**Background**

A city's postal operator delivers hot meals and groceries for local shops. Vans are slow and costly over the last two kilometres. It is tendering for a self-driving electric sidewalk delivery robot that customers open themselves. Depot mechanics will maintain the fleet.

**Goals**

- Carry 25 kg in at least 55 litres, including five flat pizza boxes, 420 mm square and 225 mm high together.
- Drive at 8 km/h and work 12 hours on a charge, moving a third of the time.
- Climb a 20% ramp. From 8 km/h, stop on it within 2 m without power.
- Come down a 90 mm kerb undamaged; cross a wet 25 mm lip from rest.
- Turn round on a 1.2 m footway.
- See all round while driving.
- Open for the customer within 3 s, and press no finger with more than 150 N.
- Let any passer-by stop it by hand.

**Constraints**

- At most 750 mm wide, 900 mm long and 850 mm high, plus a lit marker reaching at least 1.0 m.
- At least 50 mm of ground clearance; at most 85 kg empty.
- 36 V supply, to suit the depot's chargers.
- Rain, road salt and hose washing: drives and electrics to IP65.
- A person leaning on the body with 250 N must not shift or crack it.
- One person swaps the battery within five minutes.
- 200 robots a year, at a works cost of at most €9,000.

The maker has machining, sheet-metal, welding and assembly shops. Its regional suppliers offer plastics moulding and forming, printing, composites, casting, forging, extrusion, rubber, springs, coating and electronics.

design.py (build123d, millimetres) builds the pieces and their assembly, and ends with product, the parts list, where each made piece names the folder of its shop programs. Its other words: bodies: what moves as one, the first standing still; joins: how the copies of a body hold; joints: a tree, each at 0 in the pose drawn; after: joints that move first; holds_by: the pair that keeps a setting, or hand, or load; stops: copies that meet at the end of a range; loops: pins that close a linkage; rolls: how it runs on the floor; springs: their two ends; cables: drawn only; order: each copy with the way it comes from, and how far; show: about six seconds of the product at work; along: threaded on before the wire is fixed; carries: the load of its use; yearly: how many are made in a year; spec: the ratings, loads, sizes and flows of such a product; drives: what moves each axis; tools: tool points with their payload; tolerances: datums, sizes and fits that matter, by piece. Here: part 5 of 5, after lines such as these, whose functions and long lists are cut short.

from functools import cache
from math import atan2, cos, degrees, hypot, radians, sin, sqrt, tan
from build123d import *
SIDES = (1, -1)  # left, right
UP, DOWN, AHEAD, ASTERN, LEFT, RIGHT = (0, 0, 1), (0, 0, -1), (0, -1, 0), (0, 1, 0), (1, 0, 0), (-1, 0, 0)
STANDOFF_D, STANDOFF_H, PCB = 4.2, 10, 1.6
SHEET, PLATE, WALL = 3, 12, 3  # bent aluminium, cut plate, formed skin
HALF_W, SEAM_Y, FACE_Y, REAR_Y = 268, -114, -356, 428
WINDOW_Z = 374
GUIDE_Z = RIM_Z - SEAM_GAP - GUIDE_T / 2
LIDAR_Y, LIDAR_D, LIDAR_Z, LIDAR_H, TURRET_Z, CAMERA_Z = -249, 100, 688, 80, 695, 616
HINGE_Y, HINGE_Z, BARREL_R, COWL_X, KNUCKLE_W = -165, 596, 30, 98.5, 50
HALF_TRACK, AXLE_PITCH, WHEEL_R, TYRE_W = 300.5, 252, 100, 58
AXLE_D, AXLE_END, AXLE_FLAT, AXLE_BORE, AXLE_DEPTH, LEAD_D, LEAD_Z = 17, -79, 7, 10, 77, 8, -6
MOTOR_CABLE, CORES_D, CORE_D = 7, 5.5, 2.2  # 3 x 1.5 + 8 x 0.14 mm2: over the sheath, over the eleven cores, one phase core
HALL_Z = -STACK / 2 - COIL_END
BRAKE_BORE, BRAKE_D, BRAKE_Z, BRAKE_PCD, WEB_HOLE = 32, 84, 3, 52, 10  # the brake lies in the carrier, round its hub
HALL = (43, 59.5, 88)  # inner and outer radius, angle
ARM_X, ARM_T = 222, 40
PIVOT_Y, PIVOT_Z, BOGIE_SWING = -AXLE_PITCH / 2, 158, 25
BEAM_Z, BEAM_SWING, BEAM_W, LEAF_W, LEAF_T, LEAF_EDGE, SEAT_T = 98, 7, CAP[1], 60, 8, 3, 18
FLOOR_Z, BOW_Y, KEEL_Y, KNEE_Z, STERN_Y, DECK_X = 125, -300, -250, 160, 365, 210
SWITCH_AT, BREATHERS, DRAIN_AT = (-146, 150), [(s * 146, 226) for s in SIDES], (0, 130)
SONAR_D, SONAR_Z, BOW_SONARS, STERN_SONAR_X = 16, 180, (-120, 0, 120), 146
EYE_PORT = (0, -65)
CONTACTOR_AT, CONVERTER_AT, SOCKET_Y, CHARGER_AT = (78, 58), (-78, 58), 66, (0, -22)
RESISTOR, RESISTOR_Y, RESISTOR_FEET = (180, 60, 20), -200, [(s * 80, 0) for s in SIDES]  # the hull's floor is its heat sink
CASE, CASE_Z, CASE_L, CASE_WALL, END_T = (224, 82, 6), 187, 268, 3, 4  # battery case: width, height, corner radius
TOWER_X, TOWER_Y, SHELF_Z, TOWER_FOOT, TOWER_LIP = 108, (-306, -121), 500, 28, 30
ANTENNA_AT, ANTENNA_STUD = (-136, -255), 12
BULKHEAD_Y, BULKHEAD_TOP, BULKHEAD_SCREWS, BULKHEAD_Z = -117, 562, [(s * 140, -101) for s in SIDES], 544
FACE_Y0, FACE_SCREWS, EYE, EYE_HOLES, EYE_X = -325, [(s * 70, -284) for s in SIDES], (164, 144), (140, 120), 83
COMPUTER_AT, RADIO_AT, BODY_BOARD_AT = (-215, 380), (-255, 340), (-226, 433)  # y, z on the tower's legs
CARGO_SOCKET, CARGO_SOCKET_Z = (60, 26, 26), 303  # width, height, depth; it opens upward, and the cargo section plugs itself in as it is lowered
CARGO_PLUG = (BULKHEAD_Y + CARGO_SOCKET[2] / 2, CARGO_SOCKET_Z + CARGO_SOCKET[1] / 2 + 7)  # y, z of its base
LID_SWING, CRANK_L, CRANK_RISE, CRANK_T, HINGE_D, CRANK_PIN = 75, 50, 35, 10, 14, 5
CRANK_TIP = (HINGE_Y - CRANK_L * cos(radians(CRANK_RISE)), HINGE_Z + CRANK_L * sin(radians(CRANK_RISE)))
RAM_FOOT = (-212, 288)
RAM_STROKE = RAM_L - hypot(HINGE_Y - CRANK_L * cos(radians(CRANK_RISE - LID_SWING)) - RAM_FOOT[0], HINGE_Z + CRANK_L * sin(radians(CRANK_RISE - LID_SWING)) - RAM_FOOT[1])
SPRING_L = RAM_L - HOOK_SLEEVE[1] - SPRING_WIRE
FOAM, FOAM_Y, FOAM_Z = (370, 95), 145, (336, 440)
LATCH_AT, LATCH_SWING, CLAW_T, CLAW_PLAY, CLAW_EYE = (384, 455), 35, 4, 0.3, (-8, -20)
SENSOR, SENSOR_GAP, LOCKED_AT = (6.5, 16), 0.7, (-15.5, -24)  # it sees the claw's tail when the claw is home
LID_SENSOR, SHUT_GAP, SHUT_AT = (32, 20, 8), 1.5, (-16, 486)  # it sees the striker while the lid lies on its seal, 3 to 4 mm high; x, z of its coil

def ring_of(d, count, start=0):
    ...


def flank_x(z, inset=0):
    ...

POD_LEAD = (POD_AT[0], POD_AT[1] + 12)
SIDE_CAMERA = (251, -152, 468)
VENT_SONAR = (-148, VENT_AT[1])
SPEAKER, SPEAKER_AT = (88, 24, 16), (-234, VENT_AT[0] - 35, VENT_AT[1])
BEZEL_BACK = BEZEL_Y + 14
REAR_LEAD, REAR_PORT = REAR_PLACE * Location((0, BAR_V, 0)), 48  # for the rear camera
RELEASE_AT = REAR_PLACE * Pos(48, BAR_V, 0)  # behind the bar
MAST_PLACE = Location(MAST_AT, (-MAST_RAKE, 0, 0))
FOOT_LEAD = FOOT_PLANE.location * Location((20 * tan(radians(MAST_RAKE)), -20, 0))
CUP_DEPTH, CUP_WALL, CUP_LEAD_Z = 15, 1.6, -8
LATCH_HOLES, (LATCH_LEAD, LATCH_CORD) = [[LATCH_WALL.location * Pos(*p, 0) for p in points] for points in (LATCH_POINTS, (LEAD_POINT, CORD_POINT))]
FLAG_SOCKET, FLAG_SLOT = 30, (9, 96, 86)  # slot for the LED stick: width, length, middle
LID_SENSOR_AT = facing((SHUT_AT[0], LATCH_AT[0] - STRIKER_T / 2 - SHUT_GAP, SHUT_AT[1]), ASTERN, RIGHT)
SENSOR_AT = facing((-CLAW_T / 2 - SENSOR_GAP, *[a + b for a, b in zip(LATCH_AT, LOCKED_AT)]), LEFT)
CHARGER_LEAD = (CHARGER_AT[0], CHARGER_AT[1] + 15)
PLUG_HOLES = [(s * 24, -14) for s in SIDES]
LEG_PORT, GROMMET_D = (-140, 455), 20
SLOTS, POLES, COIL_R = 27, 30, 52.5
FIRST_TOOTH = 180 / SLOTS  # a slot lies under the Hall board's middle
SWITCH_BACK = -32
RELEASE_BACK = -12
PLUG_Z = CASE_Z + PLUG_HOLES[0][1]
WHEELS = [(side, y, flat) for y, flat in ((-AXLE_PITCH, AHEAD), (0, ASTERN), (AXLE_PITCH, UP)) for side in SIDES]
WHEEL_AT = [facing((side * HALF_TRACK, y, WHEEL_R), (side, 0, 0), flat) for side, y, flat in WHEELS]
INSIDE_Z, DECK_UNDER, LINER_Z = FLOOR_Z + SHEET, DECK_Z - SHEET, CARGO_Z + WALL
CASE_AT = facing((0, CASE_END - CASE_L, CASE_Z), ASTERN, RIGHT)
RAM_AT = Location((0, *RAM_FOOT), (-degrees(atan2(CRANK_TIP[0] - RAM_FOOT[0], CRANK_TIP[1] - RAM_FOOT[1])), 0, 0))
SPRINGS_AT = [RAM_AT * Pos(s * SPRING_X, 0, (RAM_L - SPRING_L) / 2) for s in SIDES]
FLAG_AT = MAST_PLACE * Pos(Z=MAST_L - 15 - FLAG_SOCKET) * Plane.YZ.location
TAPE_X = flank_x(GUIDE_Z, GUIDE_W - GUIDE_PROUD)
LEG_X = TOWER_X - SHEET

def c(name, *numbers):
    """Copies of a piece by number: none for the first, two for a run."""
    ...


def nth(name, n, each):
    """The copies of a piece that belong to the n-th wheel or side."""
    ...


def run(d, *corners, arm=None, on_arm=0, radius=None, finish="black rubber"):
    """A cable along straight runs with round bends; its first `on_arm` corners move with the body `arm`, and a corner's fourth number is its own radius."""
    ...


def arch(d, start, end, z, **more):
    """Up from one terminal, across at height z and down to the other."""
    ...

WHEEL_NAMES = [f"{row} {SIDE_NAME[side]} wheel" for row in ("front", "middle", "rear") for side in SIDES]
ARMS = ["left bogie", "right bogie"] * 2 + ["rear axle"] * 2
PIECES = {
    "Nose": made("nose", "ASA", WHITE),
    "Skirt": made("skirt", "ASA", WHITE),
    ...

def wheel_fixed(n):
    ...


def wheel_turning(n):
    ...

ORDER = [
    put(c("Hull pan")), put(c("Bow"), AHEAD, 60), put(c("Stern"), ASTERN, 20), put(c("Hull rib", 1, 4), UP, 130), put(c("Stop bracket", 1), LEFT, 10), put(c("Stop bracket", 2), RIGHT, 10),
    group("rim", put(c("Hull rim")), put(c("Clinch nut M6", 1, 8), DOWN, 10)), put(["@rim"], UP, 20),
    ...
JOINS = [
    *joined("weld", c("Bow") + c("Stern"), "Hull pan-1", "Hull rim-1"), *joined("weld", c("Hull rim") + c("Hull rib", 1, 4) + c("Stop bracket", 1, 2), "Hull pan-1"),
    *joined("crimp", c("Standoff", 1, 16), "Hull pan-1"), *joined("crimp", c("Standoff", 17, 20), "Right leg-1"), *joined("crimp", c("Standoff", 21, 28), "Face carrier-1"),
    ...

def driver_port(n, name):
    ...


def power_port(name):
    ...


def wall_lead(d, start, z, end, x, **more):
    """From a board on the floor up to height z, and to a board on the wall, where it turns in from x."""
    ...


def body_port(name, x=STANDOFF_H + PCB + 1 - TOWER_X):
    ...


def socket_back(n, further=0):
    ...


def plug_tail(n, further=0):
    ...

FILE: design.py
def hub_leads(n):
    """The cores leave the axle through its cross hole, and part: three to the windings, six to the Hall board, two to the brake."""
    def lead(d, *corners):
        return run(d, *[(WHEEL_AT[n - 1] * Pos(*p)).position for p in corners], arm=ARMS[n - 1], on_arm=len(corners))
    mouth, turn, coil_ends = (13, 0, LEAD_Z), (BRAKE_PCD / 2, 0, LEAD_Z), [ring_of(2 * COIL_R, SLOTS, FIRST_TOOTH)[k] for k in (4, 5, -5)]
    return [lead(CORES_D, (1, 0, LEAD_Z), mouth), lead(3, mouth, turn, (34, 0, HALL_Z - 3), (HALL[0] + 1, 0, HALL_Z - 3)), lead(2, mouth, turn, (*turn[:2], BRAKE_Z)),
            *[lead(CORE_D, mouth, turn, (30, 15 if y > 0 else -15, HALL_Z - 2), (x, y, HALL_Z - 1)) for x, y in coil_ends]]


def wheel_leads(n):
    """Out of the hollow axle and in a slack loop to the plug; on a bogie each cable crosses under the pivot to the further socket. Inside, the socket's pigtails go to the driver."""
    s, y, _ = WHEELS[n - 1]
    driver, channel = (2 - n % 2, "AB"[(n > 2) != (s > 0)]) if n <= 4 else (3, "AB"[s < 0])
    port, signals = driver_port(driver, channel), driver_port(driver, f"signals {channel}")
    (x, socket_y, _), lane, inside = plug_tail(n), s * 122, socket_back(n, 26)
    if n <= 4:
        way = [(s * (188 if n <= 2 else 197), y, WHEEL_R), (s * (188 if n <= 2 else 197), (y + PIVOT_Y) / 2, 90), plug_tail(n, 52)]
        pigtail = run(MOTOR_CABLE, socket_back(n), inside, (lane, socket_y + 70, port[2] - 8 * (n > 2)), (lane, *port[1:]), port)
        branch = run(4, port, (s * 130, *port[1:]), (s * 130, *signals[1:]), signals)
    else:
        way = [(x, y, WHEEL_R), (x, socket_y - 45, WHEEL_R), plug_tail(n, 45)]
        pigtail = run(MOTOR_CABLE, socket_back(n), inside, (lane, inside[1] - 65, 205), (lane, 70, 205), (*port[:2], 205), port)
        branch = arch(4, port, signals, 168)
    return [*hub_leads(n), run(MOTOR_CABLE, (s * (HALF_TRACK + LEAD_Z - 3), y, WHEEL_R), *way, plug_tail(n), arm=ARMS[n - 1], on_arm=3 if n <= 4 else 2), pigtail, branch]


def cargo_lead(d, *corners):
    """A branch of the cargo plug's harness, in the gap between shell and liner."""
    return run(d, (0, *CARGO_PLUG), (0, CARGO_PLUG[0], GAP_Z), *corners, radius=55)


def tower_lead(d, side, *corners, end):
    """From the nose through the port in a leg of the tower."""
    return run(d, *corners, (side * 150, *LEG_PORT), (side * 55, *LEG_PORT), *end)


COMPUTER_TOP, GAP_Y, GAP_Z = COMPUTER_AT[1] + 55, REAR_Y - 19, sum(FOAM_Z) / 2
GAP_X, SOCKET_LEAD = flank_x(GAP_Z, 13), (BULKHEAD_Y, CARGO_SOCKET_Z)
FLAG_LEAD = [(FOOT_LEAD * Pos(Z=-13)).position, (MAST_PLACE * Pos(Z=-20)).position, (FLAG_AT * Pos(Y=FLAG_SOCKET + 12)).position]
LATCH_SPLICE = tuple((LATCH_LEAD * Pos(Z=-9)).position)  # under the servo
SENSOR_WAYS = [[*[(LID_SENSOR_AT * Pos(LID_SENSOR[0] - LID_SENSOR[1] / 2 + x, 0, -LID_SENSOR[2] / 2)).position for x in (0, 7)], (-45, 364, 472), (-38, 364, 420), (-38, 385, 420)],
               [(SENSOR_AT * Pos(Z=-SENSOR[1])).position, (-36, 368.5, 431), (-36, 368.5, 419), (-36, 385, 419)]]
# Supply rails
#   36 V, 50 A peak: battery (cell block, manager with fuse and soft start) - plug - socket - power board; the charging receiver feeds it through 10 A.
#     The main switch goes over the socket's signal poles to the manager's key input: until it is turned, the plug is dead.
#   36 V motor bus: power board - contactor - three outlets with 25 A fuses - driver boards. Each driver limits itself to 15 A from the bus: 22 A in the phases is for low speed.
#     A chopper on the power board, fed by the bus itself, switches the braking resistor (2.2 ohm, 20 A fuse) on at 45 V: 920 W of braking, 300 W for good, when the pack is full, cold or cut off.
#   12 V, 20 A: power board - converter - power board (15 A) - loom - body board - computer, lidar, cameras, radio, speaker, eyes, lamps; 13 A with all at their peak.
#   12 V for the lid and the latch, 5 A: from a relay on the body board, whose coil runs through the stop pad.
#   5 V, 3 A: one regulator for each eye (1.65 A) and one for the servo (2.5 A). The controllers have 3.3 V regulators of their own.
#   RUN, 12 V: through the stop pad and a switch of the body board's controller, which stays off after a stop until it is reset; over the loom to the power board and the drivers.
#     RUN switches the precharge on (15 ohm, 3820 uF, 57 ms) and feeds the contactor's coil, which the power board lets in once the bus is within 3 V of the battery.
#     So the stop pad cuts all eight drives and lets all brakes fall in, without software; the computer, the sensors and the radio stay on.
# Loads
#   Wheel motors (22 A peak), Hall boards, thermistors and brakes: driver 1 the left bogie, driver 2 the right bogie, driver 3 the rear axle. One cable each, 3 x 1.5 + 8 x 0.14 mm2, with a plug outside the hull that is put on after the hub's cover.
#   The motors brake by regeneration. The six spring brakes give 33 N m, 1.7 times what the laden robot asks on 20%, and stop it there in 1.8 m; each coil (0.5 A to release, 0.16 A held) has an output on its driver, in series with a switch that RUN opens.
#   The drivers, in a chain, the battery's manager and the ultrasonic sensors, each on a socket of its own, talk to the computer over CAN. Every controller on it has a quartz clock.
#   Lid actuator (3 A): H-bridge with a shunt on the body board. It drives the lid both ways and holds it without power. Over the last 20 degrees it is held to 60 N, 90 N at the worst seam, and turns back if it stalls.
#   Latch servo, lid and latch sensors, LED tapes and flag lamp: body board, through the cargo socket. The claw closes only on "shut" with the actuator at rest, and the robot drives off only on "shut" and "locked".
#     Without power, the key of the lock behind the rear bar frees the cord that opens the claw, and the lid is lifted by hand against the actuator's brake (55 N).
#   Lidar, cameras and radio unit: the computer's ports, the rear camera over the cargo socket's coaxial contact; the computer's fan is its own. The antenna stands on the shelf, under the plastic hood.
CABLES = [
    *[lead for n in range(1, 7) for lead in wheel_leads(n)],
    run(9, (0, SOCKET_Y - 14, PLUG_Z), (0, -25, PLUG_Z), (0, -50, 232), (*power_port("battery")[:2], 232), power_port("battery"), finish="orange rubber"),
    arch(9, power_port("contactor"), (*CONTACTOR_AT, INSIDE_Z + 62), 232, finish="orange rubber"),
    arch(3, power_port("coil"), (CONTACTOR_AT[0] - 24, CONTACTOR_AT[1] - 12, INSIDE_Z + 8), 195),
    arch(6, power_port("converter"), (*CONVERTER_AT, INSIDE_Z + 32), 195),
    arch(5, power_port("charger"), (*CHARGER_LEAD, FLOOR_Z), 205),
    arch(6, power_port("resistor"), (power_port("resistor")[0], RESISTOR_Y, INSIDE_Z + RESISTOR[2]), 222, finish="red rubber"),
    arch(3, power_port("manager"), (15, SOCKET_Y, INSIDE_Z + 58), 212),
    *[wall_lead(7, power_port(f"driver {n}"), 238, driver_port(n, "supply"), 118, finish="red rubber") for n in (1, 2)],
    arch(7, power_port("driver 3"), driver_port(3, "supply"), 215, finish="red rubber"),
    arch(4, power_port("bus"), driver_port(3, "bus in"), 190),
    wall_lead(4, driver_port(3, "bus out"), 185, driver_port(1, "bus in"), 126),
    run(4, driver_port(1, "bus out"), (128, *driver_port(1, "bus out")[1:]), (128, 80, 215), (-128, 80, 215), (-128, *driver_port(2, "bus in")[1:]), driver_port(2, "bus in")),
    *[run(3, (x, BOW_Y + SHEET + 8, SONAR_Z), (x, -265, SONAR_Z), (x, -240, 230), (*power_port(f"sonar {n}")[:2], 230), power_port(f"sonar {n}")) for n, x in enumerate(BOW_SONARS, 1)],
    *[run(3, (x, STERN_Y - SHEET - 8, SONAR_Z), (x, 320, SONAR_Z), (0.8 * x, 270, 247), (0.8 * x, 30, 247), (*power_port(f"sonar {n}")[:2], 247), power_port(f"sonar {n}")) for n, x in ((4, STERN_SONAR_X), (5, -STERN_SONAR_X))],
    run(3, (SWITCH_AT[0], STERN_Y + SWITCH_BACK, SWITCH_AT[1]), (SWITCH_AT[0], 315, SWITCH_AT[1]), (-122, 285, 242), (-122, SOCKET_Y, 242), (-15, SOCKET_Y, 242), (-15, SOCKET_Y, INSIDE_Z + 58)),
    run(5, (CASE_AT * Pos(0, PLUG_HOLES[0][1], -END_T)).position, (CASE_AT * Pos(0, PLUG_HOLES[0][1], 44)).position, finish="orange rubber"),
    arch(9, power_port("loom"), socket_back(7), 200),
    run(9, plug_tail(7), plug_tail(7, 40), (-50, -238, 345), body_port("loom", -50), body_port("loom")),
    run(6, body_port("computer"), body_port("computer", -40), (0, -292, 440), (65, -292, 470), (65, -240, 470), (65, -240, COMPUTER_TOP)),
    run(5, (0, RAM_FOOT[0] - 36, RAM_FOOT[1] + 115), (0, RAM_FOOT[0] - 36, 445), (-55, RAM_FOOT[0] - 36, 445), body_port("actuator", -55), body_port("actuator"), arm="actuator", on_arm=1),
    tower_lead(3, -1, (SPEAKER_AT[0] + 8, SPEAKER_AT[1], SPEAKER_AT[2] + SPEAKER[1] / 2), (SPEAKER_AT[0] + 8, SPEAKER_AT[1], 330), (-200, *LEG_PORT), end=[body_port("speaker", -55), body_port("speaker")]),
    run(4, (25 - LEG_X, *RADIO_AT), (-50, *RADIO_AT), (-30, -285, RADIO_AT[1]), (30, -285, RADIO_AT[1]), (30, -250, RADIO_AT[1]), (LEG_X - 60, -250, RADIO_AT[1])),
    tower_lead(5, -1, (*ANTENNA_AT, SHELF_Z - 14), (*ANTENNA_AT, 440), end=[(-55, LEG_PORT[0], RADIO_AT[1]), (-92, -180, RADIO_AT[1]), (-92, RADIO_AT[0] + 30, RADIO_AT[1])]),
    run(6, (0, LIDAR_Y, LIDAR_Z), (0, LIDAR_Y, 640), (0, LIDAR_Y - 4, 540), (0, LIDAR_Y - 4, 468), (90, LIDAR_Y - 4, 468), (90, LIDAR_Y - 4, COMPUTER_TOP)),
    run(3, (0, BEZEL_BACK + 12, CAMERA_Z), (0, LIDAR_Y - 13, CAMERA_Z), (0, LIDAR_Y - 13, 460), (80, LIDAR_Y - 13, 460), (80, LIDAR_Y - 13, COMPUTER_TOP)),
    *[run(4, (s * EYE_X, FACE_Y0 - STANDOFF_H, WINDOW_Z + EYE_PORT[1]), (s * EYE_X, -300, WINDOW_Z + EYE_PORT[1]), (s * 60, -300, 400), body_port(f"eye {n}", -35 - 10 * n), body_port(f"eye {n}")) for n, s in enumerate(SIDES, 1)],
    *[tower_lead(3, s, (s * (SIDE_CAMERA[0] - 12), *SIDE_CAMERA[1:]), (s * 200, *SIDE_CAMERA[1:]), end=[(60, -175, 465), (60, -175, COMPUTER_TOP)]) for s in SIDES],
    *[tower_lead(3, s, (s * 230, *VENT_SONAR), (s * 218, *VENT_SONAR), (s * 218, VENT_SONAR[0], 330), end=[(-40, -170, 470), body_port(f"sonar {n}", -60), body_port(f"sonar {n}")]) for n, s in enumerate(SIDES, 1)],

    tower_lead(4, 1, (*POD_LEAD, 556), (*POD_LEAD, LEG_PORT[1]), (190, *LEG_PORT), end=[(-20, -165, 478), body_port("stop", -55), body_port("stop")]),
    run(6, (-4, *SOCKET_LEAD), (-4, -148, CARGO_SOCKET_Z), (-4, -148, 370), body_port("cargo", -40), body_port("cargo")),
    run(3, (4, *SOCKET_LEAD), (4, -140, CARGO_SOCKET_Z), (20, -140, 450), (70, -185, 455), (70, -185, COMPUTER_TOP)),
    cargo_lead(4, (GAP_X, CARGO_PLUG[0], GAP_Z), (GAP_X, GAP_Y, GAP_Z), (-38, GAP_Y + 3, GAP_Z, 25), (*(LATCH_LEAD * Pos(Z=13)).position, 12), LATCH_SPLICE),
    *[run(2, *way, LATCH_SPLICE, radius=6) for way in SENSOR_WAYS],
    cargo_lead(3, (GAP_X, CARGO_PLUG[0], GAP_Z), (GAP_X, GAP_Y, GAP_Z), (120, GAP_Y, GAP_Z), (REAR_LEAD * Pos(-70, 0, CUP_LEAD_Z)).position, (REAR_LEAD * Pos(-11, 0, CUP_LEAD_Z)).position),
    *[cargo_lead(2, (s * (TAPE_X - 3), -102, 430), (s * (TAPE_X - 3), -98, GUIDE_Z)) for s in SIDES],
    run(2, (0, *CARGO_PLUG), (0, CARGO_PLUG[0], 410), (-240, CARGO_PLUG[0], 410), *FLAG_LEAD, radius=6.2),
    run(1.5, (0, LATCH_AT[0] + CLAW_EYE[0], LATCH_AT[1] + CLAW_EYE[1]), (LATCH_CORD * Pos(Z=-8)).position, (LATCH_CORD * Pos(Z=6)).position, *[(RELEASE_AT * Pos(Z=RELEASE_BACK - z)).position for z in (5, 0)],
        arm="claw", on_arm=1, radius=4.5, finish="red rubber"),
]

product = {
    "name": "Six-wheeled sidewalk delivery robot",
    "yearly": 200,
    "pieces": PIECES,
    "bodies": {
        "frame": c("Hull pan"),
        **{ARMS[n - 1]: [*c("Rocker", n), *nth("Pivot bush", n, 2), *nth("Stop sleeve", n, 2), *nth("Stop screw", n, 2), *wheel_fixed(n), *wheel_fixed(n + 2)] for n in (1, 2)},
        "rear axle": c("Rear beam") + c("Pivot block") + c("Clamp plate") + [copy for name in ("Beam bush", "Leaf dowel", "Axle seat") for copy in c(name, 1, 2)] + c("Leaf screw", 1, 4) + c("Seat nut", 1, 8) + wheel_fixed(5) + wheel_fixed(6),
        **{name: wheel_turning(n) for n, name in enumerate(WHEEL_NAMES, 1)},
        "lid": [*[f"{name}-1" for name in ("Lid", "Finger guard", "Lid liner", "Lid seal", "Hinge shaft", "Crank", "Crank pin", "Striker", "Striker shim", "Striker plate")],
                *[copy for name in ("Knuckle", "Lid rail", "Set screw", "Striker screw") for copy in c(name, 1, 2)], *c("Lid screw", 1, 4), *c("Clinch nut M5", 9, 10)],
        "actuator": c("Actuator case"),
        "rod": c("Actuator rod") + c("Tip pin") + c("Clip", 2) + c("Hook sleeve", 3, 4),
        "claw": c("Claw") + c("Servo horn") + c("Claw screw", 1, 2),
    },
    "joins": JOINS,
    "joints": [
        *[{"name": ARMS[n], "type": "hinge", "on": "frame", "moves": ARMS[n], "at": [side * (ARM_X + ARM_T / 2), PIVOT_Y, PIVOT_Z], "axis": LEFT, "range": [-BOGIE_SWING, BOGIE_SWING], "holds_by": "load"} for n, side in enumerate(SIDES)],
        {"name": "rear axle", "type": "hinge", "on": "frame", "moves": "rear axle", "at": [0, AXLE_PITCH, BEAM_Z], "axis": ASTERN, "range": [-BEAM_SWING, BEAM_SWING], "holds_by": "load"},
        *[{"name": name, "type": "hinge", "on": arm, "moves": name, "at": [side * HALF_TRACK, y, WHEEL_R], "axis": LEFT} for name, arm, (side, y, _) in zip(WHEEL_NAMES, ARMS, WHEELS)],
        {"name": "latch", "type": "hinge", "on": "frame", "moves": "claw", "at": [0, *LATCH_AT], "axis": LEFT, "range": [0, LATCH_SWING]},
        {"name": "lid", "type": "hinge", "on": "frame", "moves": "lid", "at": [0, HINGE_Y, HINGE_Z], "axis": LEFT, "range": [0, LID_SWING], "after": {"latch": LATCH_SWING}},
        {"name": "actuator foot", "type": "hinge", "on": "frame", "moves": "actuator", "at": [0, *RAM_FOOT], "axis": LEFT, "range": [-1, 2]},
        {"name": "actuator rod", "type": "slide", "on": "actuator", "moves": "rod", "at": [0, *CRANK_TIP], "axis": tuple(-Plane(RAM_AT).z_dir), "range": [0, RAM_STROKE], "after": {"latch": LATCH_SWING}, "holds_by": ["Actuator case-1", "Actuator rod-1"]},
    ],
    "loops": [{"between": ["rod", "lid"], "at": [0, *CRANK_TIP], "axis": LEFT}],
    "springs": [{"copy": f"Lid spring-{n}", "from": ["frame", tuple(at.position)], "to": ["rod", tuple((at * Pos(Z=SPRING_L)).position)]} for n, at in enumerate(SPRINGS_AT, 1)],
    "stops": [
        *[{"joint": ARMS[0], "at": way * BOGIE_SWING, "between": pair} for way, pair in ((1, ["Stop sleeve-1", "Buffer-3"]), (-1, ["Stop sleeve-2", "Buffer-1"]))],
        *[{"joint": ARMS[1], "at": way * BOGIE_SWING, "between": pair} for way, pair in ((1, ["Stop sleeve-4", "Buffer-4"]), (-1, ["Stop sleeve-3", "Buffer-2"]))],
        *[{"joint": "rear axle", "at": -side * BEAM_SWING, "between": [f"Axle cap-{n}", f"Buffer-{n}"]} for n, side in enumerate(SIDES, 5)],
    ],
    "rolls": {"along": AHEAD, "wheels": [[name, f"Tyre-{n}"] for n, name in enumerate(WHEEL_NAMES, 1)]},
    "drives": [
        *[{"joint": name, "by": c("Stator", n) + c("Magnet ring", n), "rated": 6, "peak": 22, "speed": 1273, "brake": True} for n, name in enumerate(WHEEL_NAMES, 1)],
        {"joint": "lid", "by": c("Actuator case") + c("Actuator rod"), "rated": 19, "peak": 24, "speed": 29, "brake": True},
        {"joint": "latch", "by": c("Latch servo") + c("Servo horn"), "rated": 0.65, "peak": 2, "speed": 300},
    ],
    "tools": [{"on": "Liner-1", "at": [0, 150, LINER_Z], "payload_kg": 25}],
    "carries": [{"on": c("Liner"), "newtons": 250}],
    "tolerances": {"together": [["Rear beam", "Pivot block"]]},  # the dowels' holes are reamed through leaf and block, which then stay a pair
    "cables": CABLES,
    "order": ORDER,
    "show": [
        {"light": True, "seconds": 0.3},
        {"move": {"roll": 900}, "seconds": 1.8},
        {"move": {"latch": LATCH_SWING}, "seconds": 0.3},
        {"move": {"lid": LID_SWING}, "seconds": 2.6},
        {"move": {"lid": 0}, "seconds": 2.6},
        {"move": {"latch": 0}, "seconds": 0.3},
        {"move": {"roll": 0}, "seconds": 1.8},
    ],
    "spec": {"grams": 70000, "size": [2 * HALF_TRACK + TYRE_W, None, None], "volts": 36, "run_hours": 12},
}
